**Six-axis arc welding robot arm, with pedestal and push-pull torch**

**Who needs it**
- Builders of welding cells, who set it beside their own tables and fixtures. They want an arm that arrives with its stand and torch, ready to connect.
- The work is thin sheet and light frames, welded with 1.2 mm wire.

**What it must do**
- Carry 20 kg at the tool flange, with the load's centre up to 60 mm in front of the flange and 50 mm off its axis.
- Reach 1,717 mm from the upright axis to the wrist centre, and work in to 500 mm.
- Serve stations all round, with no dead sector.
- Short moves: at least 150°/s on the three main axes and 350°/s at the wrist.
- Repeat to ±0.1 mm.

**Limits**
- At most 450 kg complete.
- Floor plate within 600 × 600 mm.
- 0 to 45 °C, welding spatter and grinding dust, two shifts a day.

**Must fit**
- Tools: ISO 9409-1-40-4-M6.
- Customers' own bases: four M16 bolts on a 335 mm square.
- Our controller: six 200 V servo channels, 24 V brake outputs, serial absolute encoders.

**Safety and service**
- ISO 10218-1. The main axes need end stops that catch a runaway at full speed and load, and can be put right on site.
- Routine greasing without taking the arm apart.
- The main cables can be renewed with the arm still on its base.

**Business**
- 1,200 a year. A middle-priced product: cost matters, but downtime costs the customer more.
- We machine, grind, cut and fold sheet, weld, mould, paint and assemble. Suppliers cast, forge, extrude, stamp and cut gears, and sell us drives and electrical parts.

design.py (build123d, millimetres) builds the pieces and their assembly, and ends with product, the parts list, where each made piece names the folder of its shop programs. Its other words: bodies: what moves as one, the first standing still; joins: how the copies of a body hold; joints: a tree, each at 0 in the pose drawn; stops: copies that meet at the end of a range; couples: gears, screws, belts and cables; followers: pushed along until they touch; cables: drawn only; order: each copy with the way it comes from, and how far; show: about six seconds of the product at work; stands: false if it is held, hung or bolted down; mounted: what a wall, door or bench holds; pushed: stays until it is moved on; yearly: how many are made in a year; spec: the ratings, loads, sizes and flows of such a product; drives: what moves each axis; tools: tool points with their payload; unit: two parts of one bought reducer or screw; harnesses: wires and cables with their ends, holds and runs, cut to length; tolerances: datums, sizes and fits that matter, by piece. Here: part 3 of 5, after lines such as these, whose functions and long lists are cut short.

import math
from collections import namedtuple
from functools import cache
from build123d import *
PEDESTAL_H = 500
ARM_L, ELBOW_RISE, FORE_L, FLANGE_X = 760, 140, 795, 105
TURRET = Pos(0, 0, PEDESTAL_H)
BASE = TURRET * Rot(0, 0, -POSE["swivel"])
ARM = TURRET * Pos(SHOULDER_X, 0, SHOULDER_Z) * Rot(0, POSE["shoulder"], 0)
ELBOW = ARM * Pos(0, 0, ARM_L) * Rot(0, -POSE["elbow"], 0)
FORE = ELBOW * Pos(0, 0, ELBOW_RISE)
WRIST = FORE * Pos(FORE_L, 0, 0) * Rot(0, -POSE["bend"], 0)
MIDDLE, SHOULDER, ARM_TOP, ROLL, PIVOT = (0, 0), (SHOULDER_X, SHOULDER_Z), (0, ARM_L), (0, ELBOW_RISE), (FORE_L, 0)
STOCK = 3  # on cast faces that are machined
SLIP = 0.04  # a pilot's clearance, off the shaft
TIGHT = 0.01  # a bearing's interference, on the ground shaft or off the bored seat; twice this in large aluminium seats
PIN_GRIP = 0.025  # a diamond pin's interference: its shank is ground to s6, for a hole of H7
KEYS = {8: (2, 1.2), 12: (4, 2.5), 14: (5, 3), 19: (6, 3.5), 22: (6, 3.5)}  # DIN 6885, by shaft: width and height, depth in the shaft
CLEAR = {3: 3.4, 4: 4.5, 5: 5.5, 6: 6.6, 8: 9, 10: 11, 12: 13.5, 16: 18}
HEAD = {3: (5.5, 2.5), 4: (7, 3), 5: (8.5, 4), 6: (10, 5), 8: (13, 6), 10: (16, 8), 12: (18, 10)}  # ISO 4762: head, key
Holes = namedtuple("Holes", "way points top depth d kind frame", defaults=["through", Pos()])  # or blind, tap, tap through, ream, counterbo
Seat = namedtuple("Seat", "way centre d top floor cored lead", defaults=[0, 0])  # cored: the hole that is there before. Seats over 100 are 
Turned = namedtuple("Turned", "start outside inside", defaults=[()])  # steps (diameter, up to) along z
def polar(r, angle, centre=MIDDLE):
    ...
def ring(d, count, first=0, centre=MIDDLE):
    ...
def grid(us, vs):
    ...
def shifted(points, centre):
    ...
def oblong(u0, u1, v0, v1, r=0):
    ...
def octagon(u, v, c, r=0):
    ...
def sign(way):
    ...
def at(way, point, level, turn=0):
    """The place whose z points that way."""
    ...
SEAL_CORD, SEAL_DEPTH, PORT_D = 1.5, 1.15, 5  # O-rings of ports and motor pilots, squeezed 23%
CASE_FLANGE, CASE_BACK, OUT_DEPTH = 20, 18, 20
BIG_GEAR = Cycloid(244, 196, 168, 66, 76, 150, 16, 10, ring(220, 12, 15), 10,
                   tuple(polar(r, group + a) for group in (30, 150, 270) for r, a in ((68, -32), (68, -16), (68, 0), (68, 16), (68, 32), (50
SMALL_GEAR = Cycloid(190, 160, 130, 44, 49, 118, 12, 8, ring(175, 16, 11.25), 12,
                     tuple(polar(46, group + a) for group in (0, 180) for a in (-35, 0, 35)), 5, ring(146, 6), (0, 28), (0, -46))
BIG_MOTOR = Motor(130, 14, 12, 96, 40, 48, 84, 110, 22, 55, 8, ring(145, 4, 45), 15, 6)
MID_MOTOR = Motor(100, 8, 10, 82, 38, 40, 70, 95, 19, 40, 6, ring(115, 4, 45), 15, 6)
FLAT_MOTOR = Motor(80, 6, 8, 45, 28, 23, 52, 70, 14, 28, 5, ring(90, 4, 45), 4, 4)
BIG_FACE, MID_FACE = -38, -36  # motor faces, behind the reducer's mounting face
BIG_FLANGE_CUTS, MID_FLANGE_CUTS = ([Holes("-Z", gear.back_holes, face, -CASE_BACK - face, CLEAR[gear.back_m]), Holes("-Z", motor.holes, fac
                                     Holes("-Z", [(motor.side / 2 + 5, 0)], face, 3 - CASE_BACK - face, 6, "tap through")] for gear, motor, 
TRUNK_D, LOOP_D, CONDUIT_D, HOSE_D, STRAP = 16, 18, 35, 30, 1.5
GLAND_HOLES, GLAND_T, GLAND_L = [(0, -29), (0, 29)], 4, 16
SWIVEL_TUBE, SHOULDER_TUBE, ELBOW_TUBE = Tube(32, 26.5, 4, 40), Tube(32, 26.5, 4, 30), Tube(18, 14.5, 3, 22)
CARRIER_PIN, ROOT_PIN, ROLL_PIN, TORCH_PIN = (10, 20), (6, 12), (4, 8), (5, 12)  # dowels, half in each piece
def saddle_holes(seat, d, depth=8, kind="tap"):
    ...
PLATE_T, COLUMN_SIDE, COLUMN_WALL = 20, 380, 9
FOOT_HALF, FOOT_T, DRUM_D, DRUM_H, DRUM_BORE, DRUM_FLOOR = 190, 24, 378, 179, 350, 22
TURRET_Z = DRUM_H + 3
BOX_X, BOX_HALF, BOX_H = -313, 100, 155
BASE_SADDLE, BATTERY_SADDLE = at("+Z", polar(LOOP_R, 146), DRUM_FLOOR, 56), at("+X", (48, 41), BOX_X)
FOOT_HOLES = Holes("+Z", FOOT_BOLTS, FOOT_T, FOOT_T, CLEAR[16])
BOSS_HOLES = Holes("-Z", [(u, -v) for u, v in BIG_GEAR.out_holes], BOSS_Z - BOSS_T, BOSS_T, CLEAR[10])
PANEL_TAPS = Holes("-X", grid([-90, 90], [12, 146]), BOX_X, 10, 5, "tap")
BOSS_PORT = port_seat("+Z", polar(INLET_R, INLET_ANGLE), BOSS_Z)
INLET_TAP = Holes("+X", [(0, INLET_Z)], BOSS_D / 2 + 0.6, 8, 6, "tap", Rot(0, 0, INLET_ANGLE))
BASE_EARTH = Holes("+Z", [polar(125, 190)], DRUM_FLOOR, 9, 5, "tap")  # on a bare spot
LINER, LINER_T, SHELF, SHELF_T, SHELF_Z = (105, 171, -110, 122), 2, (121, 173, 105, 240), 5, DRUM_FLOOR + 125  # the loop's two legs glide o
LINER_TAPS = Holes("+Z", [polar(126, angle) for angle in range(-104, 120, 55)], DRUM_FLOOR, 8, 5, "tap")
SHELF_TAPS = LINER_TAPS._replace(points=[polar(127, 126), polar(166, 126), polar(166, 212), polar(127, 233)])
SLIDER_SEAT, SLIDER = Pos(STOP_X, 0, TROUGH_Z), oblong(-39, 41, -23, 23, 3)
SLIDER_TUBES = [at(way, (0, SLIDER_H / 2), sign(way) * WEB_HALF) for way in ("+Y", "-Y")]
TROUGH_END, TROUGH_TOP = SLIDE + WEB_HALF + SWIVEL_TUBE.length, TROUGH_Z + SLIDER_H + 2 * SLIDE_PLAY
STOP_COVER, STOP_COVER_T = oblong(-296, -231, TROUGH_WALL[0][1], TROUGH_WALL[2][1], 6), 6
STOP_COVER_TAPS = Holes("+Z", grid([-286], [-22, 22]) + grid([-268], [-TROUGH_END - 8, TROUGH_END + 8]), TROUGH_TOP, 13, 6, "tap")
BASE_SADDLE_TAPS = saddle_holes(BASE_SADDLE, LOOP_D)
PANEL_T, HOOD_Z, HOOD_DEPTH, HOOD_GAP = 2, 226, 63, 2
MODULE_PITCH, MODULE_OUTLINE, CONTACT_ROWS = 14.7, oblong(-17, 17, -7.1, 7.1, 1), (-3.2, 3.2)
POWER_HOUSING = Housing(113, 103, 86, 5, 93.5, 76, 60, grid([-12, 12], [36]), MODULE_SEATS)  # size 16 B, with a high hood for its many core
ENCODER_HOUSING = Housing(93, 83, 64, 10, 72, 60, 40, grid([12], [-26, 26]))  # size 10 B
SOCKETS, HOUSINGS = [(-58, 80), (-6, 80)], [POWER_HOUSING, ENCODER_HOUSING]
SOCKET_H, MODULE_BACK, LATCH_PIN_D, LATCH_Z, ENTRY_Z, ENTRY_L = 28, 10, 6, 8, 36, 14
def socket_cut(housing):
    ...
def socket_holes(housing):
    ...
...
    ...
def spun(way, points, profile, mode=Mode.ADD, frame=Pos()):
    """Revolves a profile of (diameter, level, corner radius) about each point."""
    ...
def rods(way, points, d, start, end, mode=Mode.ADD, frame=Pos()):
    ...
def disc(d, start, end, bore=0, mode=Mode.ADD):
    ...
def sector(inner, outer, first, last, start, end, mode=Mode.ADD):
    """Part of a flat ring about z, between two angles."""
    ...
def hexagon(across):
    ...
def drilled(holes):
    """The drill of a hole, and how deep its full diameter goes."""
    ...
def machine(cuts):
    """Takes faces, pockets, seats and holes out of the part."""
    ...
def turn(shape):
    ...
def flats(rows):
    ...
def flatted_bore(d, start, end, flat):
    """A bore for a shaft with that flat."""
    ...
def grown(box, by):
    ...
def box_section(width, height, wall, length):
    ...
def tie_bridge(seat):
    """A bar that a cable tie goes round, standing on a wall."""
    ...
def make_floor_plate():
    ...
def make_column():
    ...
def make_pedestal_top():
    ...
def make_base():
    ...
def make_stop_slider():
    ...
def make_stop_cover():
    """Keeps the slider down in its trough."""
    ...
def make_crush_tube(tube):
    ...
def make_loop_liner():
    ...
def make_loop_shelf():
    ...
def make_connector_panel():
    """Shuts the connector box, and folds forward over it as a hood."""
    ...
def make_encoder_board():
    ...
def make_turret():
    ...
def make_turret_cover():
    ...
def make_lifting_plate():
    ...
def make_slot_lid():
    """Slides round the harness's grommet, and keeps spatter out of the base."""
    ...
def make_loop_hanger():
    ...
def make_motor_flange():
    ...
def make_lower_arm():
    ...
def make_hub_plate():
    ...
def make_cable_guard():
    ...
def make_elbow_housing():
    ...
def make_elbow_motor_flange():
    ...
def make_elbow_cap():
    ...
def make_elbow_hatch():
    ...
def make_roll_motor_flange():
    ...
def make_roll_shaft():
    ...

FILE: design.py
def make_cable_sleeve():
    with BuildPart() as sleeve:
        disc(SLEEVE_D, 0, SLEEVE_L, SLEEVE_D - 2 * SLEEVE_WALL)
    return sleeve.part


def make_buffer_deck():
    with BuildPart() as deck:
        prism("Z", DECK, 0, DECK_T)
        rods("Z", DECK_TAPS.points, CLEAR[6], 0, DECK_T, Mode.SUBTRACT)
    return deck.part


def make_deck_beam():
    with BuildPart() as beam:
        box_section(BEAM_W, BEAM_H, BEAM_WALL, BEAM_L)
    return beam.part


def make_beam_pad():
    with BuildPart() as pad:
        prism("Z", BEAM_PAD, 0, HOLDER_T)
    return pad.part


def make_buffer_holder():
    with BuildPart() as holder:
        prism("Z", HOLDER, 0, HOLDER_T)
        rods("Z", BUFFER_HOLES, CLEAR[6], 0, HOLDER_T, Mode.SUBTRACT)
    return holder.part


# ================================================================ forearm
@cache
def forearm_casting():
    with BuildPart() as forearm:
        spun("X", [MIDDLE], FORE_ROOT)
        for angle in range(30, 360, 60):  # flutes that run out, for the root screws
            prism("X", oblong(40, 80, -8, 8, 7), ROOT_X + ROOT_T + 1.5, 330, Mode.SUBTRACT, frame=Rot(angle, 0, 0))
            loft([Rot(angle, 0, 0) * sketch("X", oblong(r, 80, -8, 8, 7), x) for r, x in ((40, 330), (52, 410))], ruled=True, mode=Mode.SUBTRACT)
        prism("Y", FORE_SIDE, -FORE_HALF - 2, FORE_HALF + 2)
        prism("Y", FORK_GAP, -CHEEK_Y, CHEEK_Y, Mode.SUBTRACT)
        prism("Z", FORE_ROOM, -ROOM_HALF, ROOM_HALF, Mode.SUBTRACT, edge=4)
        rods("X", [MIDDLE], 64, 250, 440, Mode.SUBTRACT)
        prism("X", LEAD_WAY, 250, 440, Mode.SUBTRACT)
        for seat in FORE_TIES.values():
            tie_bridge(seat)
        rods("Z", FORE_CLIP_TAPS.points, CLIP_BOSS_D, -ROOM_HALF, CLIP_BOSS_H - ROOM_HALF)
        for way, taps in PLATE_TAPS.items():
            s = sign(way)
            rods("Y", taps.points, 12, s * 31, s * RECESS_Y)
            prism("Y", grown(FORE_SIDE, RECESS_R - FORE_R - 2), s * (RECESS_Y + 2), s * 70, Mode.SUBTRACT)
        for x, s in ((BEND_MOTOR_X, -1), (TWIST_MOTOR_X, 1)):
            prism("Y", oblong(x - 43, x + 43, -41.5, 41.5, 6), -RECESS_Y - 3, RECESS_Y + 3, Mode.SUBTRACT)
            prism("Y", oblong(*sorted((x, x + 47 * s)), -11, 11, 3), 0, s * (RECESS_Y + 3), Mode.SUBTRACT)  # passes the motor's socket
            prism("Y", oblong(*sorted((x, x + 80 * s)), -21, 21, 8), 0, -s * (RECESS_Y + 3), Mode.SUBTRACT)  # lets fingers in to its plugs
        rods("Y", [PIVOT], TRUNNION_D - 2 * STOCK, -70, 70, Mode.SUBTRACT)
    return forearm.part


def make_forearm():
    with BuildPart() as forearm:
        add(forearm_casting())
        machine(FORE_CUTS + FORE_JIG)
    return forearm.part


def cover_dome(inset, height, bevel):
    """A flat face inside a bevel, on a drafted wall."""
    r, half = FORE_R - inset, FORE_L - COVER_MID
    flank = [(r, COVER_CUTS[0].top, 0), (r - 0.7, height - bevel, 6), (r - bevel, height, 4)]
    with BuildPart() as dome:
        prism("X", flank + [(-y, z, blend) for y, z, blend in flank[::-1]], -half, half)
        for s in (-1, 1):
            end_section = sketch("X", [(0, flank[0][1]), *((-s * y, z, blend) for y, z, blend in flank), (0, height)], s * half)
            revolve(end_section, Axis((s * half, 0, 0), (0, 0, 1)), 180)
    return dome.part


def cover_outside():
    with BuildPart() as cover:
        add(cover_dome(0, COVER_H, COVER_BEVEL))
        spun("Z", COVER_HOLES, [(0, COVER_LIP), (11, COVER_LIP, 1), (12.6, COVER_H), (0, COVER_H)], Mode.SUBTRACT)
    return cover.part


def cover_room():
    with BuildPart() as room:
        add(cover_dome(COVER_T + 1, COVER_H - COVER_T, COVER_BEVEL - 3))
        spun("Z", COVER_HOLES, [(0, -2), (18, -2), (20, COVER_H), (0, COVER_H)], Mode.SUBTRACT)
    return room.part


def make_forearm_cover():
    with BuildPart() as cover:
        add(cover_outside())
        add(cover_room(), mode=Mode.SUBTRACT)
        machine(COVER_CUTS)
    return cover.part


MOTOR_PLATE_CUTS = [Seat("+Z", MIDDLE, FLAT_MOTOR.pilot, MOTOR_PLATE_T, -0.5, FLAT_MOTOR.pilot - 2), Holes("+Z", FLAT_MOTOR.holes, MOTOR_PLATE_T, MOTOR_PLATE_T, 5, "tap through")]


def make_motor_plate():
    with BuildPart() as plate:
        prism("Z", MOTOR_PLATE, 0, MOTOR_PLATE_T)
        with BuildSketch():  # slots to tension the belt
            with Locations(*PLATE_SLOTS):
                SlotOverall(SLOT_L, CLEAR[4])
        extrude(amount=MOTOR_PLATE_T, mode=Mode.SUBTRACT)
        machine(MOTOR_PLATE_CUTS)
    return plate.part


def make_pulley(bore, hub, hub_y, flanged):
    """About its shaft, with z from the forearm's middle."""
    face, top = max(PULLEY_Y, hub_y + 1), PULLEY_Y + PULLEY_W
    with BuildPart() as pulley:
        disc(PULLEY_D, face, top)
        with BuildSketch(Plane.XY.offset(PULLEY_Y)):
            with PolarLocations(PULLEY_D / 2 - GROOVE_DEPTH + 4, PULLEY_TEETH):
                SlotOverall(8, GROOVE_W)
        extrude(amount=PULLEY_W, mode=Mode.SUBTRACT)
        if flanged:
            disc(39, PULLEY_Y, PULLEY_Y + 1)
            disc(39, top - 1, top)
        disc(hub, hub_y, face)
        disc(END_WASHER[1] + 3, PULLEY_FLOOR_Y, top, mode=Mode.SUBTRACT)
        keyed_bore(bore, hub_y, top)
    return pulley.part


# ================================================================ wrist
def make_bend_trunnion():
    with BuildPart() as trunnion:
        turn(BEND_TRUNNION)
        machine(BEND_TRUNNION_CUTS)
    return trunnion.part


def make_twist_trunnion():
    with BuildPart() as trunnion:
        turn(TWIST_TRUNNION)
        machine(TWIST_TRUNNION_CUTS)
    return trunnion.part


def make_input_cap():
    with BuildPart() as cap:
        turn(INPUT_CAP)
        machine(INPUT_CAP_CUTS)
    return cap.part


def make_bend_shaft():
    with BuildPart() as shaft:
        turn(BEND_SHAFT)
        machine([*BEND_KEYSEATS, END_TAP])
    return shaft.part


def make_pinion_shaft():
    with BuildPart() as shaft:
        turn(PINION_SHAFT)
        flats([MITRE_FLAT])
        machine([*PINION_KEYSEATS, END_TAP, MITRE_TAP])
    return shaft.part


def make_twist_shaft():
    with BuildPart() as shaft:
        turn(TWIST_SHAFT)
        flats([MITRE_FLAT])
        machine([*TWIST_KEYSEATS, TWIST_END_TAP, MITRE_TAP])
    return shaft.part


@cache
def wrist_casting():
    with BuildPart() as wrist:
        rods("Y", [MIDDLE], WRIST_D, -WRIST_HALF - 2, WRIST_HALF + 2)
        prism("X", NOSE, 0, WRIST_FACE + 2)
        spun("Y", [MIDDLE], [(0, -14), (30, -14, 4), (32, 30, 3), (70, 30, 3), (72, 41), (0, 41)], Mode.SUBTRACT)
        spun("Y", [MIDDLE], [(0, -30), (70, -30, 3), (72, -41), (0, -41)], Mode.SUBTRACT)
        rods("X", [MIDDLE], 26, 0, 60, Mode.SUBTRACT)
    return wrist.part


def make_wrist_body():
    with BuildPart() as wrist:
        add(wrist_casting())
        machine(WRIST_CUTS + WRIST_JIG)
    return wrist.part


def make_cartridge():
    with BuildPart() as cartridge:
        turn(CARTRIDGE)
        machine(CARTRIDGE_CUTS)
    return cartridge.part


def make_wrist_nose():
    with BuildPart() as nose:
        prism("X", NOSE, WRIST_FACE, NOSE_END)
        machine(NOSE_CUTS + TWIST_PORTS)
    return nose.part


def make_nose_cap():
    with BuildPart() as cap:
        prism("X", NOSE, 0, NOSE_CAP_T)
        fillet(cap.faces().sort_by(Axis.X)[0].edges(), NOSE_CAP_R)
        machine([*NOSE_CAP_CUTS, NOSE_SINKS, NOSE_MARK])
    return cap.part


def make_clamp_disc():
    with BuildPart() as clamp:
        turn(CLAMP_DISC)
        machine(CLAMP_DISC_CUTS)
    return clamp.part


def make_tool_flange():
    with BuildPart() as flange:
        turn(TOOL_FLANGE)
        machine([*TOOL_FLANGE_CUTS, FLANGE_MARK])
    return flange.part


def make_torch_adapter():
    with BuildPart() as adapter:
        turn(ADAPTER)
        machine(ADAPTER_CUTS)
    return adapter.part


def make_torch_bracket():
    with BuildPart() as bracket:
        prism("Y", BRACKET, -DRIVE_HALF, DRIVE_HALF)
        drill, deep = drilled(BRACKET_PINS[1])
        machine([*BRACKET_CUTS, BRACKET_PINS[1]._replace(d=drill, depth=deep, kind="blind"), *BRACKET_PINS])
    return bracket.part


# ================================================================ bought: fasteners, bearings, seals
@cache
def make_screw(m, length):
    head, key = HEAD[m]
    with BuildPart() as screw:
        spun("Z", [MIDDLE], [(0, -length), (m - 0.8, -length), (m, 0.4 - length), (m, 0), (head, 0), (head, 0.9 * m), (0.9 * head, m), (0, m)])
        prism("Z", hexagon(key), 0.45 * m, m, Mode.SUBTRACT)
    return screw.part


@cache
def make_button_screw(m, length):
    with BuildPart() as screw:
        spun("Z", [MIDDLE], [(0, -length), (m - 1, -length), (m, 0.5 - length), (m, 0), (1.9 * m, 0), (1.9 * m, 0.08 * m), (1.72 * m, 0.22 * m), (0.77 * m, 0.55 * m), (0, 0.55 * m)])
        prism("Z", hexagon(0.6 * m), 0.2 * m, m, Mode.SUBTRACT)
    return screw.part


@cache
def make_pin(d, length):
    with BuildPart() as pin:
        spun("Z", [MIDDLE], [(0, 0), (0.8 * d, 0), (d, 0.1 * d), (d, length - 0.1 * d), (0.8 * d, length), (0, length)])
    return pin.part


@cache
def make_diamond_pin(d, length):
    """Its free half is relieved to two lands that face along x, so that it sets an angle and leaves the distance along y free."""
    with BuildPart() as pin:
        prism("Z", [(0.6 * d, 0), (0, 0.4 * d), (-0.6 * d, 0), (0, -0.4 * d)], length / 2, length)
        add(make_pin(d - TIGHT, length), mode=Mode.INTERSECT)
        spun("Z", [MIDDLE], [(0, 0), (0.8 * d, 0), (d + PIN_GRIP, 0.1 * d), (d + PIN_GRIP, length / 2), (0, length / 2)])
        disc(2 * d, length / 2, length / 2 + 0.1 * d, 0.65 * d, Mode.SUBTRACT)  # grinding relief
    return pin.part


@cache
def make_key(key):
    floor = keyseat(key).floor
    with BuildPart() as feather:
        prism("X", grown(key_outline(key), TIGHT), floor, floor + KEYS[key[0]][0])
    return feather.part


def make_foot_bolt():
    with BuildPart() as bolt:
        prism("Z", hexagon(24), 0, 10)
        spun("Z", [MIDDLE], [(0, 0), (28, 0), (28, 8.5), (24, 10), (0, 10)], Mode.INTERSECT)
        disc(16, -45, 0)
    return bolt.part


def make_nut():
    with BuildPart() as nut:
        prism("Z", hexagon(8), 0, NUT_T)
        disc(5, 0, NUT_T, mode=Mode.SUBTRACT)
    return nut.part


@cache
def make_set_screw(m):
    with BuildPart() as screw:
        disc(m, -6, 0)
        prism("Z", hexagon(m / 2), -2, 0, Mode.SUBTRACT)
    return screw.part


@cache
def make_clinch_nut():
    with BuildPart() as nut:
        disc(7.9, 0, 2, 4)
        disc(CLINCH_HOLES.d, -0.9, 0, 4)
    return nut.part


@cache
def make_ring(bore, d, width):
    """A washer, standoff, pin, bush or cell."""
    with BuildPart() as plain:
        disc(d, 0, width, bore)
    return plain.part


@cache
def make_shelf_post():
    height = SHELF_Z - DRUM_FLOOR
    with BuildPart() as post:
        prism("Z", hexagon(8), 0, height)
        disc(5, -6, 0)
        disc(5, height - 10, height, mode=Mode.SUBTRACT)
    return post.part


def make_eye_bolt():
    with BuildPart() as eye:
        disc(12, -20, 0)
        spun("Z", [MIDDLE], [(0, 0), (30, 0), (30, 4), (20, 10), (0, 10)])
        with Locations((0, 0, 28)):
            Torus(21, 6, rotation=(90, 0, 0))
    return eye.part


def make_grease_nipple(pipe=0):
    with BuildPart() as nipple:
        spun("Z", [MIDDLE], [(0, -6), (6, -6), *shifted([(6, 4), (4.5, 8), (6.5, 10), (4, 13), (0, 13)], (0, pipe))])
        prism("Z", hexagon(7), pipe, pipe + 4)
        if pipe:
            disc(9, 0, pipe)
    return nipple.part


def make_flush_nipple():
    with BuildPart() as nipple:
        disc(6, -6, 0)
        prism("Z", hexagon(7), 0, 3)
        spun("Z", [MIDDLE], [(0, 1.5), (5.5, 3), (0, 3)], Mode.SUBTRACT)
    return nipple.part


def raceway(bore, d, width, play):
    split = bore + 0.32 * (d - bore) + play
    track = [(split, width / 2 - 2), (split + 4, width / 2), (split, width / 2 + 2)] if bore > 30 else []
    return split, track


@cache
def make_inner_ring(bore, d, width):
    split, track = raceway(bore, d, width, 0)
    with BuildPart() as inner:
        spun("Z", [MIDDLE], [(bore, 0), (split, 0), *track, (split, width), (bore, width)])
    return inner.part


@cache
def make_outer_ring(bore, d, width):
    (split, track), land = raceway(bore, d, width, 0.08), d - 0.32 * (d - bore)
    with BuildPart() as outer:
        spun("Z", [MIDDLE], [(d, 0), (land, 0), (land, 0.3), (split, 0.3), *track, (split, width - 0.3), (land, width - 0.3), (land, width), (d, width)])
    return outer.part


def make_lip_seal(bore, d, width):
    lip = min(2, (d - bore) / 4)
    case = d - 1.25 * lip
    with BuildPart() as seal:
        spun("Z", [MIDDLE], [(d, 0), (d, width), (bore + lip, width), (bore, 1.5), (bore, 0.5), (bore + lip, 0.5), (bore + 2 * lip, width - 1.5), (case, width - 1.5), (case, 0)])
    return seal.part


def make_o_ring(bore, cord=2):
    with BuildPart() as seal:
        Torus((bore + cord) / 2, cord / 2)
    return seal.part


# ================================================================ bought: reducers and motors
@cache
def make_reducer_case(gear):
    low, high, groove = gear.race - 12, gear.top - 6 - gear.race, gear.rear + 8
    with BuildPart() as case:
        spun("Z", [MIDDLE], [(gear.rear, -CASE_BACK), (gear.pilot - 2, -CASE_BACK), (gear.pilot - SLIP, 1 - CASE_BACK), (gear.pilot - SLIP, 0), (gear.od, 0), (gear.od, CASE_FLANGE),
                             (gear.pilot, CASE_FLANGE), (gear.pilot, gear.top), (gear.carrier + 0.1, gear.top), (gear.carrier + 0.1, high), (gear.carrier - 6, high),
                             (gear.carrier - 6, low), (gear.carrier + 0.1, low), (gear.carrier + 0.1, -12), (gear.rear, -12)])
        disc(groove + 5.4, -CASE_BACK, 1.5 - CASE_BACK, groove, Mode.SUBTRACT)
        rods("Z", gear.case_holes, CLEAR[gear.case_m], 0, CASE_FLANGE, Mode.SUBTRACT)
        rods("Z", gear.back_holes, gear.back_m, -CASE_BACK, 14 - CASE_BACK, Mode.SUBTRACT)
    return case.part


def make_main_bearing(gear):
    return make_ring(gear.carrier - 16, gear.carrier + 0.1, gear.race)


@cache
def make_reducer_carrier(gear):
    with BuildPart() as carrier:
        turn(Turned(-11, [(gear.carrier - 16.08, gear.race - 11.95), (gear.carrier - 7, gear.top - 6.05 - gear.race), (gear.carrier - 16.08, gear.top - 5.95), (gear.carrier - SLIP, gear.face)],
                    [(34, 36), (0, gear.face)]))
        rods("Z", gear.out_holes, gear.out_m, gear.face - OUT_DEPTH, gear.face, Mode.SUBTRACT)
        rods("Z", [gear.port], 5, -11, gear.face, Mode.SUBTRACT)
        rods("Z", [gear.pin], CARRIER_PIN[0], gear.face - CARRIER_PIN[1] / 2 - 1, gear.face, Mode.SUBTRACT)
    return carrier.part


def shaft_key(d, play=0):
    """The section of a key as it stands in its shaft."""
    width, sunk = KEYS[d]
    return oblong(0, d / 2 + width - sunk + 10 * play, -width / 2 - play, width / 2 + play)


def keyed_bore(d, start, end):
    disc(d + TIGHT, start, end, mode=Mode.SUBTRACT)
    prism("Z", shaft_key(d, TIGHT), start, end, Mode.SUBTRACT)


@cache
def make_input_gear(motor):
    with BuildPart() as gear:
        turn(Turned(10, [(32, motor.reach + 6)], [(motor.shaft + 0.02, motor.reach), (CLEAR[6], motor.reach + 6)]))
        prism("Z", shaft_key(motor.shaft, TIGHT), 10, motor.reach, Mode.SUBTRACT)
    return gear.part


def motor_section(motor):
    """Square, with the corners cut back for the flange screws."""
    half, notch = motor.side / 2, motor.holes[0][0] - HEAD[motor.m][0] / 2 - 1.5
    quarter = [(half, notch - 3, 2), (notch, notch, 4), (notch - 3, half, 2)]
    return [(u * c - v * s, u * s + v * c, r) for c, s in ((1, 0), (0, 1), (-1, 0), (0, -1)) for u, v, r in quarter]


def sockets(motor):
    """The mouths of the power and the encoder socket, both on the +x side."""
    return (motor.side / 2 + motor.socket, 0, -motor.frame - motor.brake / 2), (motor.cap / 2 + motor.socket, 0, -motor.frame - motor.brake - motor.encoder / 2)


def socket_boss(motor, mouth, d):
    x, _, z = mouth
    if motor is FLAT_MOTOR:
        prism("X", oblong(-7, 7, z - 5, z + 5, 1), x - 10, x)
    else:
        rods("X", [(0, z)], d, x - 22, x)


@cache
def make_stator(motor):
    with BuildPart() as stator:
        prism("Z", octagon(motor.side / 2, motor.side / 2, motor.corner, 2), -motor.plate, 0)
        prism("Z", motor_section(motor), -motor.frame, -motor.plate)
        disc(motor.pilot - SLIP, 0, 3)
        disc(motor.shaft + 1.08, -motor.frame, 3, mode=Mode.SUBTRACT)
        disc(motor.side / 2 + 1, 8 - motor.frame, -motor.plate, mode=Mode.SUBTRACT)
        rods("Z", motor.holes, CLEAR[motor.m], -motor.plate, 0, Mode.SUBTRACT)
    return stator.part


@cache
def make_rotor(motor):
    """Shaft with magnets, brake disc and code disc."""
    back = -motor.frame - motor.brake
    with BuildPart() as rotor:
        disc(motor.shaft + 1, back + 4, 4)
        disc(motor.shaft, 4, motor.reach)
        disc(motor.side / 2, 8.1 - motor.frame, -motor.plate - 0.1)
        disc(0.6 * motor.side, -motor.frame - 7, -motor.frame - 3)
        disc(8, back - 10, back + 4)
        disc(0.6 * motor.cap, back - 10, back - 8)
        prism("Z", shaft_key(motor.shaft), 11, motor.reach - 3)
        disc(motor.end_m, motor.reach - 14, motor.reach, mode=Mode.SUBTRACT)
    return rotor.part


@cache
def make_brake(motor):
    back = -motor.frame - motor.brake
    with BuildPart() as brake:
        prism("Z", motor_section(motor), back, -motor.frame, edge=1)
        socket_boss(motor, sockets(motor)[0], 26)
        disc(motor.shaft + 3, back, -motor.frame, mode=Mode.SUBTRACT)
        disc(0.6 * motor.side + 2, -motor.frame - 7.3, -motor.frame, mode=Mode.SUBTRACT)
    return brake.part


@cache
def make_encoder(motor):
    front = -motor.frame - motor.brake
    with BuildPart() as encoder:
        spun("Z", [MIDDLE], [(0, front), (motor.cap, front), (motor.cap - 4, front - motor.encoder, motor.cap / 10), (0, front - motor.encoder)])
        socket_boss(motor, sockets(motor)[1], 20)
        disc(0.6 * motor.cap + 4, front - 13, front, mode=Mode.SUBTRACT)
    return encoder.part


def make_roll_gear_housing():
    """Circular spline and the outer ring of the crossed roller bearing."""
    back = BULKHEAD_X - ROLL_UNIT_T
    with BuildPart() as housing:
        turn(Turned(back - 2, [(FLAT_MOTOR.pilot - SLIP, back), (93, BULKHEAD_X), (72 - SLIP, ROLL_OUT_X - 3)], [(51.1, 27), (60.1, 34), (51.1, ROLL_OUT_X - 3)]))
        rods("Z", ROLL_UNIT_HOLES, CLEAR[5], back, BULKHEAD_X, Mode.SUBTRACT)
    return housing.part


def make_roll_gear_output():
    with BuildPart() as output:
        turn(Turned(-3, [(51, 27.05), (60, 33.95), (51, ROLL_OUT_X - 2.5), (56, ROLL_OUT_X)], [(49, 25), (14, ROLL_OUT_X)]))
        rods("Z", ROLL_OUT_HOLES, 6, ROLL_OUT_X - 10, ROLL_OUT_X, Mode.SUBTRACT)
        rods("Z", [ROLL_PIN_AT], ROLL_PIN[0], ROLL_OUT_X - ROLL_PIN[1] / 2 - 1, ROLL_OUT_X, Mode.SUBTRACT)
    return output.part


def make_wave_generator(cam):
    with BuildPart() as generator:
        disc(cam.d, *cam.rim)
        disc(cam.bore + 11, *cam.hub)
        keyed_bore(cam.bore, *cam.hub)
        rods("Z", ring(cam.bore + 17, 4, 45), 4, *cam.rim, Mode.SUBTRACT)
    return generator.part

def make_circular_spline(d, pilot, bore, start, holes, lip):
    with BuildPart() as spline:
        disc(d - SLIP, start, start + 8, bore)
        disc(pilot - SLIP, start - 1.8, start + 8 + lip, bore)
        rods("Z", holes, CLEAR[3], start, start + 8, Mode.SUBTRACT)
        for angle in (90, 270):
            sector(bore / 2 - 1, bore / 2 + 1, angle - 20, angle + 20, start - 2, start + 9, Mode.SUBTRACT)
    return spline.part


def make_flexspline(d, length, bore, boss, holes, dowels=()):
    """The cup, standing on its boss."""
    with BuildPart() as cup:
        spun("Z", [MIDDLE], [(bore, 0), (boss, 0), (boss, 1), (d, 1), (d, length), (d - 1.6, length), (d - 1.6, 1.8), (boss, 1.8), (boss, 3), (bore, 3)])
        rods("Z", holes, CLEAR[5], 0, 3, Mode.SUBTRACT)
        if dowels:
            rods("Z", dowels, 3, 0, 3, Mode.SUBTRACT)
    return cup.part


@cache
def make_mitre_gear():
    """Straight teeth on a 45 degree cone whose apex is the origin."""
    r, m, inner = MITRE_MODULE * MITRE_TEETH / 2, MITRE_MODULE * math.sqrt(0.5), 0.72
    heel = lambda h, f=1: (f * (r + h * m), f * (r - h * m))
    flank = [(-1.25, 0.78), (-0.6, 0.92), (0, 1.24), (0.6, 1.72), (1.2, 2.36)]  # modules above the pitch cone, half the gap
    gap = [(h, w) for h, w in flank] + [(h, -w) for h, w in flank[::-1]]
    cutter = Solid.make_loft([Wire.make_polygon([(heel(h, f)[0], f * w, heel(h, f)[1]) for h, w in gap]) for f in (0.6, 1.1)], True)
    with BuildPart() as gear:
        spun("Z", [MIDDLE], [(2 * u, v) for u, v in ((0, MITRE_FACE), (heel(-1.6, inner)[0], MITRE_FACE), heel(1, inner), heel(1), heel(-3.5), (heel(-3.5)[0], MITRE_BACK), (0, MITRE_BACK))])
        add([Rot(0, 0, 360 * k / MITRE_TEETH) * cutter for k in range(MITRE_TEETH)], mode=Mode.SUBTRACT)
        flatted_bore(8, 10, MITRE_BACK, (MITRE_FLAT[0] + TIGHT, MITRE_FACE + 1, MITRE_FLAT[2] - 1))
    return gear.part


def make_belt(span):
    with BuildPart() as belt:
        with BuildSketch():
            with Locations((-span / 2, 0)):
                SlotCenterToCenter(span, PULLEY_D + 2 * BELT_T)
                SlotCenterToCenter(span, PULLEY_D + 0.04, mode=Mode.SUBTRACT)
        extrude(amount=BELT_W)
    return belt.part


# ================================================================ bought: cable fittings and welding set
@cache
def make_saddle(d):
    r, out, ear = d / 2, d / 2 + STRAP, d / 2 + 15
    with BuildPart() as saddle:
        prism("X", [(-ear, 0), (-r, 0), (-r, d, r), (r, d, r), (r, 0), (ear, 0), (ear, STRAP), (out, STRAP), (out, d + STRAP, out), (-out, d + STRAP, out), (-out, STRAP), (-ear, STRAP)], -8, 8)
        rods("Z", saddle_holes(Pos(), d).points, CLEAR[5], 0, STRAP, Mode.SUBTRACT)
    return saddle.part


@cache
def make_conduit_gland():
    with BuildPart() as gland:
        prism("Z", [(-25, -14, 14), (0, -46, 9), (25, -14, 14), (25, 14, 14), (0, 46, 9), (-25, 14, 14)], 0, GLAND_T)
        disc(CONDUIT_D + 8, 0, GLAND_L)
        disc(CONDUIT_D, 0, GLAND_L, mode=Mode.SUBTRACT)
        rods("Z", GLAND_HOLES, CLEAR[5], 0, GLAND_T, Mode.SUBTRACT)
        prism("Z", oblong(0, 30, -0.15, 0.15), 0, GLAND_L, Mode.SUBTRACT)  # it opens here, on a film hinge, to go round the conduit
    return gland.part


def make_grommet():
    bore, hole, wall, rim = LEAD_D, LEAD_HOLE_D, 8, LEAD_HOLE_D + 3
    with BuildPart() as grommet:
        spun("Z", [MIDDLE], [(bore, -wall - 2), (rim, -wall - 2), (rim, -wall), (hole, -wall), (hole, 0), (rim, 0), (rim, 2), (bore, 2)])
    return grommet.part


def make_lid_grommet():
    """Fills the lid's notch out to the turret's wall."""
    r, out = LID_HOLE_D / 2, LID[1] - LID_HOLE[0]
    with BuildPart() as grommet:
        prism("Z", [(-r, -r, r), (out, -r), (out, r), (-r, r, r)], -LID_T, 0)
        prism("Z", [(-r - 3, -r - 3, r), (out, -r - 3), (out, r + 3), (-r - 3, r + 3, r)], 0, 2)
        disc(LID_HOLE_D + 5, -LID_T - 2, -LID_T)
        disc(TRUNK_D + 1, -LID_T - 2, 2, mode=Mode.SUBTRACT)
    return grommet.part


def make_foam_pad():
    with BuildPart() as pad:
        prism("Z", oblong(-28, 28, -6, 6), 0, FOAM_T)
    return pad.part


def make_base_socket(housing):
    with BuildPart() as socket:
        prism("Z", oblong(-21.5, 21.5, -housing.flange / 2, housing.flange / 2, 4), 0, 4)
        prism("Z", oblong(-21, 21, -housing.hood / 2, housing.hood / 2, 4), 4, SOCKET_H)
        prism("Z", grown(socket_cut(housing), -0.5), -housing.back, 0)
        for seat in housing.modules:
            prism("Z", shifted(MODULE_OUTLINE, seat), -MODULE_BACK, -housing.back)
        rods("Z", socket_holes(housing), CLEAR[4], 0, 4, Mode.SUBTRACT)
        prism("Z", socket_mouth(housing), SOCKET_H - 12, SOCKET_H, Mode.SUBTRACT)
        rods("Z", housing.code, 5, SOCKET_H - 12, SOCKET_H)
        for s in (-1, 1):  # the cheeks of the two locking levers spring over the hood's pins
            for y, z in shifted(latch_pins(housing), (0, SOCKET_H)):
                rods("X", [(y, SOCKET_H / 2)], 8, *sorted((21 * s, 24.5 * s)))
                prism("X", oblong(y - 6, y + 6, 8, z + 6, 3), *sorted((21.5 * s, 24 * s)))
                prism("X", oblong(y - 2.6, y + 2.6, z - 14, z + 6), *sorted((21.5 * s, 24 * s)), Mode.SUBTRACT)
                rods("X", [(y, z)], LATCH_PIN_D + 0.1, *sorted((21.5 * s, 24 * s)), Mode.SUBTRACT)
    return socket.part


def make_base_plug(housing):
    half, top = housing.hood / 2, housing.hood_h
    with BuildPart() as plug:
        prism("X", [(-half, 0), (half, 0), (half, top - 24, 8), (half - 26, top, 8), (-half, top, 5)], -21, 21)
        prism("Z", socket_mouth(housing), -12, 0)
        rods("Z", [(-u, -v) for u, v in housing.code], 5.4, -12, 1, Mode.SUBTRACT)
        rods("X", latch_pins(housing), LATCH_PIN_D, -25, 25)
        prism("Y", shifted(hexagon(30), (0, ENTRY_Z)), -half - ENTRY_L, -half)
    return plug.part


def make_wire_buffer():
    with BuildPart() as buffer:
        prism("Y", BUFFER, BUFFER_Y, BUFFER_Y + BUFFER_W, edge=4)
        rods("Y", BUFFER_HOLES, 6, BUFFER_Y, BUFFER_Y + 14, Mode.SUBTRACT)
    return buffer.part


def make_collision_box():
    with BuildPart() as box:
        spun("X", [MIDDLE], [(0, CRASH_X), (CRASH_D, CRASH_X), (CRASH_D, 150), (76, 151), (76, 154), (CRASH_D, 155), (CRASH_D, 172, 4), (62, CRASH_END), (0, CRASH_END)])
        prism("X", oblong(-46, -30, -13, 13, 4), 124, 172, edge=3)  # lamp and reset key
        rods("Y", grid([146], [-7, 7]), 5, -47.5, -44)
        spun("Y", [(157, 0)], [(0, -44), (5, -44), (5, -48, 2), (0, -48)])
        prism("X", oblong(-13, 13, -52, -30, 4), 126, 164, edge=3)  # switch
        for angle in range(45, 360, 90):
            prism("X", oblong(27.5, 50, -5.5, 5.5, 5), CRASH_X + 6, CRASH_END, Mode.SUBTRACT, frame=Rot(angle, 0, 0))
        rods("X", CRASH_HOLES, CLEAR[5], CRASH_X, CRASH_X + 6, Mode.SUBTRACT)
        rods("X", BRACKET_CUTS[0].points + BRACKET_PINS[0].points, 5, CRASH_END - 10, CRASH_END, Mode.SUBTRACT)
        rods("X", [MIDDLE], 25, CRASH_X, CRASH_X + 4, Mode.SUBTRACT)
        rods("X", CRASH_PIN.points, CRASH_PIN.d, CRASH_X, CRASH_X + CRASH_PIN.depth, Mode.SUBTRACT)
    return box.part


def make_torch_drive():
    with BuildPart() as drive:
        prism("Y", DRIVE_BODY, -DRIVE_HALF, DRIVE_HALF, edge=1.5)
        flutes = grid([-DRIVE_HALF - 1, DRIVE_HALF + 1], [DRIVE_Z + 5 + FIN_PITCH * k for k in range(FIN_COUNT)])
        spun("X", flutes, [(0, 190), (4, 190), (4, FIN_END, 1.8), (0, FIN_END)], Mode.SUBTRACT)  # shallow fins, with a plain field below them
        rods("Z", BRACKET_CUTS[1].points + BRACKET_PINS[1].points, 5, DRIVE_Z, DRIVE_Z + 12, Mode.SUBTRACT)
    return drive.part


def make_torch_motor():
    with BuildPart() as motor:
        prism("Y", shifted(oblong(-25, 25, -25, 25, 4), TORCH_MOTOR), 1 - DRIVE_HALF, DRIVE_HALF - 1, edge=2)
        spun("X", MOTOR_PLUGS, [(0, MOTOR_PLUG_X), (13, MOTOR_PLUG_X, 2), (13, 148), (16, 148), (16, 158), (12, 158), (12, 165), (0, 165)])
        for points, d, proud in (([MIDDLE], 30, 1), ([MIDDLE], 14, 2), (ring(52, 4, 45), 4.5, 0.5)):  # end shield, bearing boss and screw heads
            rods("Y", shifted(points, TORCH_MOTOR), d, -DRIVE_HALF - proud, DRIVE_HALF + proud)
    return motor.part


def make_torch_head():
    """Lid of the feed rolls, with the hose coupling above and the neck's thread below."""
    with BuildPart() as head:
        prism("X", [(1 - DRIVE_HALF, 118), (DRIVE_HALF, 118), (DRIVE_HALF, 96), (30, 96, 5), (30, 140, 10), (1 - DRIVE_HALF, 140, 10)], 194, 298)
        prism("X", oblong(-18, 27, 80, 136, 12), 189, 194)
        prism("X", oblong(-18, 26, 101, 138, 12), 298, 304)
        spun("X", [COUPLING], [(0, COUPLING_X), (41, COUPLING_X), (45, 130), (45, 150), (40, 152), (40, 189), (0, 189)])
        rods("X", ring(46, 16, centre=COUPLING), 4, COUPLING_X, 152, Mode.SUBTRACT)  # grip of the coupling's nut
        for x in (163, 174):
            rods("X", [COUPLING], 42, x, x + 3)
        spun("X", [(0, TORCH_Z)], [(0, 304), (32, 304), (32, 310), (36, 310), (36, 328), (20, 328), (20, 314), (0, 314)])
    return head.part


def make_union_nut():
    with BuildPart() as nut:
        turn(Turned(316, [(48, 340)], [(36, 333), (27, 340)]))
        rods("Z", ring(50, 12), 6, 316, 340, Mode.SUBTRACT)
    return nut.part


def make_torch_neck():
    end = (DRIVE.inverse() * TIP * Pos(0, 0, 96)).position
    knee = end.X - (TORCH_Z - end.Z) / math.tan(math.radians(NECK_ANGLE)), 0, TORCH_Z
    with BuildPart() as neck:
        with BuildLine() as path:
            FilletPolyline((350, 0, TORCH_Z), knee, end, radius=NECK_R)
        with BuildSketch(Plane(path.line @ 0, z_dir=(1, 0, 0))):
            Circle(10)
        sweep(path=path.line)
        spun("X", [(0, TORCH_Z)], [(0, 316), (19.9, 316), (19.9, 328), (33, 328), (33, 333), (26.8, 333), (26.8, 342), (23, 362), (0, 362)])
    return neck.part


def make_nozzle_stock():
    with BuildPart() as stock:
        turn(Turned(36, [(12, 66), (20, 78), (25, 84), (22, 88), (25, 96)], [(6, 46), (3, 96)]))
    return stock.part


def make_gas_nozzle():
    with BuildPart() as nozzle:
        spun("Z", [MIDDLE], [(14, 6), (17, 6), (25, 30, 40), (25, 78), (20, 78), (20, 30)])
    return nozzle.part


def make_contact_tip():
    with BuildPart() as tip:
        spun("Z", [MIDDLE], [(0, 0), (1.2, 0), (1.2, 8), (5, 8), (8, 16), (8, 36), (6, 36), (6, 44), (0, 44)])  # with the wire's stick-out
    return tip.part


# ================================================================ places
def heads(link, holes, grip=0):
    """Where the screws of these holes bear, grip above their mouths."""
    return [link * h.frame * at(h.way, p, h.top + sign(h.way) * grip) for h in (holes if isinstance(holes, list) else [holes]) for p in h.points]


def around(place, points, level, way="+Z"):
    return [place * at(way, p, level) for p in points]


MAIN_CASES = [TURRET * at("-Z", MIDDLE, TURRET_Z), TURRET * at("-Y", SHOULDER, SHOULDER_FACE)]
MAIN_CARRIERS = [BASE * at("-Z", MIDDLE, TURRET_Z), ARM * at("-Y", MIDDLE, SHOULDER_FACE)]
MAIN_MOTORS = [case * Pos(0, 0, BIG_FACE) * Rot(0, 0, 180) for case in MAIN_CASES]
ELBOW_CASE, ELBOW_CARRIER = ELBOW * at("-Y", MIDDLE, ELBOW_FACE), ARM * at("-Y", ARM_TOP, ELBOW_FACE)
ELBOW_MOTOR = ELBOW_CASE * Pos(0, 0, MID_FACE) * Rot(0, 0, 180)
ROLL_AXIS, TWIST_AXIS = FORE * at("+X", MIDDLE, 0), WRIST * at("+X", MIDDLE, 0)
RIGHT, LEFT = FORE * at("-Y", PIVOT, 0), FORE * at("+Y", PIVOT, 0)
WRIST_MOTORS = [FORE * at("+X", MIDDLE, ROLL_MOTOR_X, 180), FORE * at("-Y", (BEND_MOTOR_X, 0), -RECESS_Y, 180), FORE * at("+Y", (TWIST_MOTOR_X, 0), RECESS_Y)]
PULLEYS = [RIGHT, LEFT, *(motor * Pos(0, 0, -RECESS_Y) for motor in WRIST_MOTORS[1:])]
HUB_ENDS = [*(p * Pos(0, 0, PULLEY_FLOOR_Y) for p in PULLEYS), WRIST_MOTORS[0] * Pos(0, 0, ROLL_CAM.hub[1])]
PIVOT_RINGS, PINION_RINGS, TWIST_RINGS = [side * Pos(0, 0, RING_Y) for side in (RIGHT, LEFT)], [LEFT * Pos(0, 0, y) for y in PINION_RING_Y], [TWIST_AXIS * Pos(0, 0, x) for x in TWIST_RING_X]
BEND_CUP, TWIST_CUP = WRIST * at("-Y", MIDDLE, -CUP_Y), WRIST * at("-X", MIDDLE, CUP_X)
BASE_SOCKETS = around(BASE, SOCKETS, BOX_X - PANEL_T, "-X")
BOARD = BASE * at("+X", BOARD_AT, BOX_X + BOARD_LIFT)
BATTERY = BASE * BATTERY_SADDLE * at("+X", (0, TRUNK_D - CELL_D / 2), -CELL_L / 2)
TRUNK_SADDLES, LOOP_SADDLES = [BASE * BATTERY_SADDLE, TURRET * WELL_SADDLE], [BASE * BASE_SADDLE, TURRET * LOOP_SADDLE]
LID_GROMMET = TURRET * at("+Z", polar(*LID_HOLE), KERB_Z + LID_T, LID_HOLE[1])
STOPS = {"Swivel": (SWIVEL_TUBE, [BASE * SLIDER_SEAT * seat for seat in SLIDER_TUBES]), "Shoulder": (SHOULDER_TUBE, [ARM * seat for seat in SHOULDER_STOPS]),
         "Elbow": (ELBOW_TUBE, [ARM * seat for seat in ELBOW_STOPS])}
BONDS = [(TURRET, TURRET_EARTH), (ARM, ARM_EARTH), (ELBOW, ELBOW_EARTH)]
SADDLE_SCREWS = heads(BASE, BASE_SADDLE_TAPS, STRAP) + heads(TURRET * HANGER_SEAT, HANGER_CUTS[1], STRAP) + heads(TURRET, TURRET_SADDLE_TAPS, STRAP) + heads(ARM, ARM_SADDLE_TAPS, STRAP)
PORTS = heads(BASE, BOSS_PORT, -SEAL_DEPTH / 2) + heads(ARM, ARM_PORTS, -SEAL_DEPTH / 2)
OUTLETS = [heads(case, cuts[2])[0] for case, cuts in zip([*MAIN_CASES, ELBOW_CASE], (BIG_FLANGE_CUTS, BIG_FLANGE_CUTS, MID_FLANGE_CUTS))]
TWIST_INPUT = TWIST_AXIS * Rot(0, 0, 180 / MITRE_TEETH)
WRIST_PORTS = [heads(link, ports) for link, ports in ((ROLL_AXIS, ROLL_PORTS), (WRIST, BEND_PORTS), (WRIST, MITRE_PORTS), (WRIST, TWIST_PORTS))]
GLANDS = [TURRET * TURRET_GLAND, ELBOW * ELBOW_GLAND]
TORCH_DOWELS = heads(TWIST_AXIS, CRASH_PIN, -TORCH_PIN[1] / 2) + heads(WRIST, BRACKET_PINS, -TORCH_PIN[1] / 2)

if __name__ == "__main__":
    bolt, eye, nipple, flush_nipple = make_foot_bolt(), make_eye_bolt(), make_grease_nipple(), make_flush_nipple()
    motor_flange, cover, motor_plate = make_motor_flange(), make_forearm_cover(), make_motor_plate()
    pulley, motor_pulley = make_pulley(PULLEY_KEY[0], PULLEY_HUB, PULLEY_Y, False), make_pulley(FLAT_MOTOR.shaft, MOTOR_PULLEY_HUB, RECESS_Y + 4, True)
    assembly = Compound(children=[
        BASE * Pos(0, 0, -PEDESTAL_H) * make_floor_plate(),  # Floor plate-1
        BASE * Pos(0, 0, PLATE_T - PEDESTAL_H) * make_column(),  # Column-1
        BASE * make_pedestal_top(),  # Pedestal top-1
        BASE * make_base(),  # Base-1
        *[p * make_ring(17, 30, 3) for p in heads(BASE, FOOT_HOLES)],  # Foot washer
        *[p * bolt for p in heads(BASE, FOOT_HOLES, 3)],  # Foot bolt
        BASE * make_connector_panel(),  # Connector panel-1
        *[p * make_screw(5, 10) for p in heads(BASE, PANEL_TAPS, PANEL_T)],  # Panel screw
        BASE_SOCKETS[0] * make_base_socket(POWER_HOUSING),  # Base socket-1
        BASE_SOCKETS[0] * at("+Z", MIDDLE, SOCKET_H, 180) * make_base_plug(POWER_HOUSING),  # Base plug-1
        BASE_SOCKETS[1] * make_base_socket(ENCODER_HOUSING),  # Encoder socket-1
        BASE_SOCKETS[1] * at("+Z", MIDDLE, SOCKET_H, 180) * make_base_plug(ENCODER_HOUSING),  # Encoder plug-1
        *[p * make_clinch_nut() for p in around(BASE, HOOD_HOLES.points, HOOD_Z - PANEL_T, "-Z")],  # Hood nut
        *[p * make_screw(4, 8) for p in heads(BASE, HOOD_HOLES)],  # Hood screw
        *[p * make_clinch_nut() for p in around(BASE, CLINCH_HOLES.points, BOX_X, "+X")],  # Socket nut
        *[p * make_screw(4, 10) for p in heads(BASE, CLINCH_HOLES, 4)],  # Socket screw
        *[p * make_ring(3, 4.2, 8) for p in around(BOARD, BOARD_HOLES, -8)],  # Standoff
        BOARD * make_encoder_board(),  # Encoder board-1
        *[p * make_screw(3, 8) for p in around(BOARD, BOARD_HOLES, BOARD_T)],  # Board screw
        BASE * BATTERY_SADDLE * make_foam_pad(),  # Foam pad-1
        BATTERY * make_ring(0, CELL_D, CELL_L),  # Battery-1
        *[p * make_screw(5, 8) for p in heads(BASE, BASE_EARTH, LUG_T)],  # Base earth screw
        *[p * make_screw(5, 10) for p in around(BASE * BATTERY_SADDLE, BATTERY_HOLES.points, -PANEL_T, "-Z")],  # Battery screw
        *[p * make_nut() for p in heads(BASE, BATTERY_HOLES, STRAP)],  # Battery nut
        *[p * make_screw(5, 16) for p in around(BASE, EARTH_STUD.points, BOX_X - PANEL_T, "-X")],  # Earth screw
        heads(BASE, EARTH_STUD)[0] * make_ring(5.3, 10, STAR_T),  # Earth washer-1
        *[p * make_nut() for lift in (0, NUT_T + LUG_T) for p in heads(BASE, EARTH_STUD, STAR_T + lift)],  # Earth nut
        *[p * make_screw(5, 8) for link, tap in BONDS for p in heads(link, tap, LUG_T)],  # Bond screw
        heads(FORE, FORE_EARTH, LUG_T)[0] * make_screw(4, 8),  # Forearm bond screw-1
        BASE * SLIDER_SEAT * make_stop_slider(),  # Stop slider-1
        BASE * Pos(0, 0, TROUGH_TOP) * make_stop_cover(),  # Stop cover-1
        *[p * make_screw(6, 16) for p in heads(BASE, STOP_COVER_TAPS, STOP_COVER_T)],  # Stop cover screw
        BASE * Pos(0, 0, DRUM_FLOOR) * make_loop_liner(),  # Loop liner-1
        *[p * make_shelf_post() for p in heads(BASE, SHELF_TAPS)],  # Shelf post
        BASE * Pos(0, 0, SHELF_Z) * make_loop_shelf(),  # Loop shelf-1
        *[p * make_button_screw(5, 8) for p in heads(BASE, LINER_TAPS, LINER_T)],  # Liner screw
        *[p * make_button_screw(5, 12) for p in around(BASE, SHELF_TAPS.points, SHELF_Z + SHELF_T)],  # Shelf screw
        *[p * make_saddle(LOOP_D) for p in LOOP_SADDLES],  # Loop saddle
        *[p * make_saddle(TRUNK_D) for p in TRUNK_SADDLES],  # Trunk saddle
        *[ARM * p * make_saddle(CONDUIT_D) for p in ARM_SADDLES],  # Conduit saddle
        TURRET * HOSE_SADDLE * make_saddle(HOSE_D),  # Hose saddle-1
        *[p * make_screw(5, 8) for p in SADDLE_SCREWS],  # Saddle screw
        *[p * make_conduit_gland() for p in GLANDS],  # Conduit gland
        *[p * make_screw(5, 12) for p in heads(TURRET, TURRET_GLAND_TAPS, GLAND_T) + heads(ELBOW, ELBOW_GLAND_TAPS, GLAND_T)],  # Gland screw

        TURRET * make_turret(),  # Turret-1
        TURRET * make_turret_cover(),  # Turret cover-1
        *[p * make_screw(5, 8) for p in heads(TURRET, SHIELD_TAPS, SHIELD_T)],  # Turret cover screw
        TURRET * LIFT_SEAT * make_lifting_plate(),  # Lifting plate-1
        *[p * make_screw(5, 8) for p in heads(TURRET, LIFT_TAPS, SHIELD_T)],  # Lifting plate screw
        TURRET * Pos(0, 0, KERB_Z) * make_slot_lid(),  # Slot lid-1
        *[p * make_screw(5, 8) for p in heads(TURRET, LID_TAPS, LID_T)],  # Lid screw
        LID_GROMMET * make_lid_grommet(),  # Lid grommet-1
        TURRET * HANGER_SEAT * make_loop_hanger(),  # Loop hanger-1
        *[p * make_screw(5, 12) for p in heads(TURRET, HANGER_TAPS, HANGER_T)],  # Hanger screw
        *[p * eye for p in heads(TURRET, EYE_TAPS)],  # Eye bolt
        *[p * make_screw(6, 8) for p in heads(TURRET, MARK_TAPS)],  # Gauge screw
        heads(BASE, INLET_TAP)[0] * make_grease_nipple(90),  # Grease pipe-1
        *[p * nipple for p in heads(ARM, GREASE_TAPS)],  # Grease nipple
        *[p * make_o_ring(6, SEAL_CORD) for p in PORTS],  # Port O-ring
        *[p * make_set_screw(6) for p in OUTLETS + [outlet for _, outlet in WRIST_PORTS]],  # Grease plug
        WRIST_PORTS[0][0] * make_grease_nipple(18),  # Roll grease pipe-1
        *[inlet * flush_nipple for inlet, _ in WRIST_PORTS[1:]],  # Wrist nipple
        *[p * at("-Z", gear.pin, gear.face + CARRIER_PIN[1] / 2) * make_diamond_pin(*CARRIER_PIN) for p, gear in zip([*MAIN_CARRIERS, ELBOW_CARRIER], (BIG_GEAR, BIG_GEAR, SMALL_GEAR))],  # Carrier pin
        *[p * Pos(0, 0, SEAL_DEPTH / 2) * make_o_ring(BIG_MOTOR.pilot, SEAL_CORD) for p in MAIN_MOTORS],  # Main motor O-ring
        *[p * make_reducer_case(BIG_GEAR) for p in MAIN_CASES],  # Main reducer case

        *[p * Pos(0, 0, z) * make_main_bearing(BIG_GEAR) for p in MAIN_CASES for z in (-12, BIG_GEAR.top - 6 - BIG_GEAR.race)],  # Main reducer bearing
        *[p * make_reducer_carrier(BIG_GEAR) for p in MAIN_CARRIERS],  # Main reducer carrier
        *[p * make_input_gear(BIG_MOTOR) for p in MAIN_MOTORS],  # Main input gear
        *[p * Pos(0, 0, 0.75 - CASE_BACK) * make_o_ring(BIG_GEAR.rear + 8) for p in MAIN_CASES],  # Main O-ring
        *[p * motor_flange for p in MAIN_CASES],  # Motor flange
        *[p * make_screw(6, 30) for case in MAIN_CASES for p in heads(case, BIG_FLANGE_CUTS[0])],  # Motor flange screw
        *[p * make_stator(BIG_MOTOR) for p in MAIN_MOTORS],  # Main motor stator
        *[p * make_rotor(BIG_MOTOR) for p in MAIN_MOTORS],  # Main motor rotor
        *[p * make_brake(BIG_MOTOR) for p in MAIN_MOTORS],  # Main motor brake
        *[p * make_encoder(BIG_MOTOR) for p in MAIN_MOTORS],  # Main motor encoder
        *[p * make_screw(8, 22) for motor in MAIN_MOTORS for p in around(motor, BIG_MOTOR.holes, -BIG_MOTOR.plate, "-Z")],  # Main motor screw
        *[p * Pos(0, 0, motor.reach + 6) * make_screw(6, 16) for p, motor in zip([*MAIN_MOTORS, ELBOW_MOTOR], (BIG_MOTOR, BIG_MOTOR, MID_MOTOR))],  # Input gear screw
        *[p * make_screw(10, 35) for p in heads(TURRET, [SWIVEL_TAPS, SHOULDER_TAPS], CASE_FLANGE)],  # Main case screw
        *[p * make_screw(10, 35) for p in heads(BASE, BOSS_HOLES)],  # Main carrier screw
        ARM * at("-Y", MIDDLE, HUB_HOLES.top) * make_hub_plate(),  # Hub plate-1
        *[p * make_screw(10, 40) for p in heads(ARM, HUB_HOLES, HUB_PLATE_T)],  # Shoulder carrier screw

        ARM * make_lower_arm(),  # Lower arm-1
        ARM * at("-Y", MIDDLE, ARM_OUT) * make_cable_guard(),  # Cable guard-1
        *[p * make_screw(6, 12) for p in heads(ARM, GUARD_TAPS, GUARD_T)],  # Guard screw
        *[p * make_crush_tube(SWIVEL_TUBE) for p in STOPS["Swivel"][1]],  # Swivel crush tube
        *[p * make_crush_tube(SHOULDER_TUBE) for p in STOPS["Shoulder"][1]],  # Shoulder crush tube
        *[p * make_crush_tube(ELBOW_TUBE) for p in STOPS["Elbow"][1]],  # Elbow crush tube
        *[p * Pos(0, 0, tube.floor) * make_screw(5, 12) for tube, seats in STOPS.values() for p in seats],  # Tube screw
        *[p * make_screw(6, 8) for p in heads(ARM, CLIP_TAP) + heads(ELBOW, CAP_CLIP_TAP)],  # Clip screw

        ELBOW * make_elbow_housing(),  # Elbow housing-1
        ELBOW_CASE * make_reducer_case(SMALL_GEAR),  # Elbow reducer case-1
        *[ELBOW_CASE * Pos(0, 0, z) * make_main_bearing(SMALL_GEAR) for z in (-12, SMALL_GEAR.top - 6 - SMALL_GEAR.race)],  # Elbow reducer bearing
        ELBOW_CARRIER * make_reducer_carrier(SMALL_GEAR),  # Elbow reducer carrier-1
        ELBOW_MOTOR * make_input_gear(MID_MOTOR),  # Elbow input gear-1
        ELBOW_CASE * Pos(0, 0, 0.75 - CASE_BACK) * make_o_ring(SMALL_GEAR.rear + 8),  # Elbow O-ring-1
        ELBOW_MOTOR * Pos(0, 0, SEAL_DEPTH / 2) * make_o_ring(MID_MOTOR.pilot, SEAL_CORD),  # Elbow motor O-ring-1
        ELBOW_CASE * make_elbow_motor_flange(),  # Elbow motor flange-1
        *[p * make_screw(5, 25) for p in heads(ELBOW_CASE, MID_FLANGE_CUTS[0])],  # Elbow flange screw
        ELBOW_MOTOR * make_stator(MID_MOTOR),  # Elbow motor stator-1
        ELBOW_MOTOR * make_rotor(MID_MOTOR),  # Elbow motor rotor-1
        ELBOW_MOTOR * make_brake(MID_MOTOR),  # Elbow motor brake-1
        ELBOW_MOTOR * make_encoder(MID_MOTOR),  # Elbow motor encoder-1
        *[p * make_screw(6, 20) for p in around(ELBOW_MOTOR, MID_MOTOR.holes, -MID_MOTOR.plate, "-Z")],  # Elbow motor screw
        *[p * make_screw(8, 35) for p in heads(ELBOW, ELBOW_TAPS, CASE_FLANGE)],  # Elbow case screw
        *[p * make_ring(13, 24, 2.5) for p in heads(ARM, TOP_HOLES)],  # Elbow washer
        *[p * make_screw(12, 35) for p in heads(ARM, TOP_HOLES, 2.5)],  # Elbow carrier screw
        ELBOW * make_elbow_cap(),  # Elbow cap-1
        *[p * make_screw(5, 16) for p in heads(ELBOW, CAP_TAPS, CAP_T)],  # Elbow cap screw
        ELBOW * at("-Y", MIDDLE, CASE_RIGHT) * make_elbow_hatch(),  # Elbow hatch-1
        *[p * make_screw(5, 8) for p in heads(ELBOW, HATCH_TAPS, HATCH_T)],  # Hatch screw
        ELBOW * at("+Y", LEAD_HOLE, CASE_LEFT) * make_grommet(),  # Grommet-1
        ELBOW * Pos(0, 0, CASE_TOP) * make_buffer_deck(),  # Buffer deck-1
        ELBOW * at("+Y", (BEAM_X, BEAM_TOP - BEAM_H / 2), BEAM_Y) * make_deck_beam(),  # Deck beam-1
        ELBOW * Pos(0, 0, BEAM_TOP) * make_beam_pad(),  # Beam pad-1
        ELBOW * at("-Y", MIDDLE, BUFFER_Y) * make_buffer_holder(),  # Buffer holder-1
        *[p * make_screw(6, 16) for p in heads(ELBOW, DECK_TAPS, DECK_T)],  # Deck screw
        ELBOW * make_wire_buffer(),  # Wire buffer-1
        *[p * make_screw(6, 16) for p in around(ELBOW, BUFFER_HOLES, HOLDER_Y, "-Y")],  # Buffer screw

        ROLL_AXIS * make_roll_gear_housing(),  # Roll gear housing-1
        ROLL_AXIS * make_roll_gear_output(),  # Roll flexspline-1
        WRIST_MOTORS[0] * make_wave_generator(ROLL_CAM),  # Roll wave generator-1
        ROLL_AXIS * make_roll_motor_flange(),  # Roll motor flange-1
        *[p * make_screw(5, 35) for p in heads(ELBOW, BULKHEAD_TAPS, ROLL_UNIT_T + 8)],  # Roll gear screw
        *[p * make_stator(FLAT_MOTOR) for p in WRIST_MOTORS],  # Wrist motor stator
        *[p * make_rotor(FLAT_MOTOR) for p in WRIST_MOTORS],  # Wrist motor rotor
        *[p * make_brake(FLAT_MOTOR) for p in WRIST_MOTORS],  # Wrist motor brake
        *[p * make_encoder(FLAT_MOTOR) for p in WRIST_MOTORS],  # Wrist motor encoder
        *[p * make_screw(5, 20) for p in around(WRIST_MOTORS[0], FLAT_MOTOR.holes, -FLAT_MOTOR.plate, "-Z")],  # Roll motor screw
        ROLL_AXIS * make_roll_shaft(),  # Roll shaft-1
        *[p * make_screw(6, 16) for p in around(ROLL_AXIS, ROLL_OUT_HOLES, ROLL_OUT_X + 8)],  # Roll shaft screw
        ROLL_AXIS * Pos(0, 0, ROLL_OUT_X + 0.5) * make_cable_sleeve(),  # Cable sleeve-1
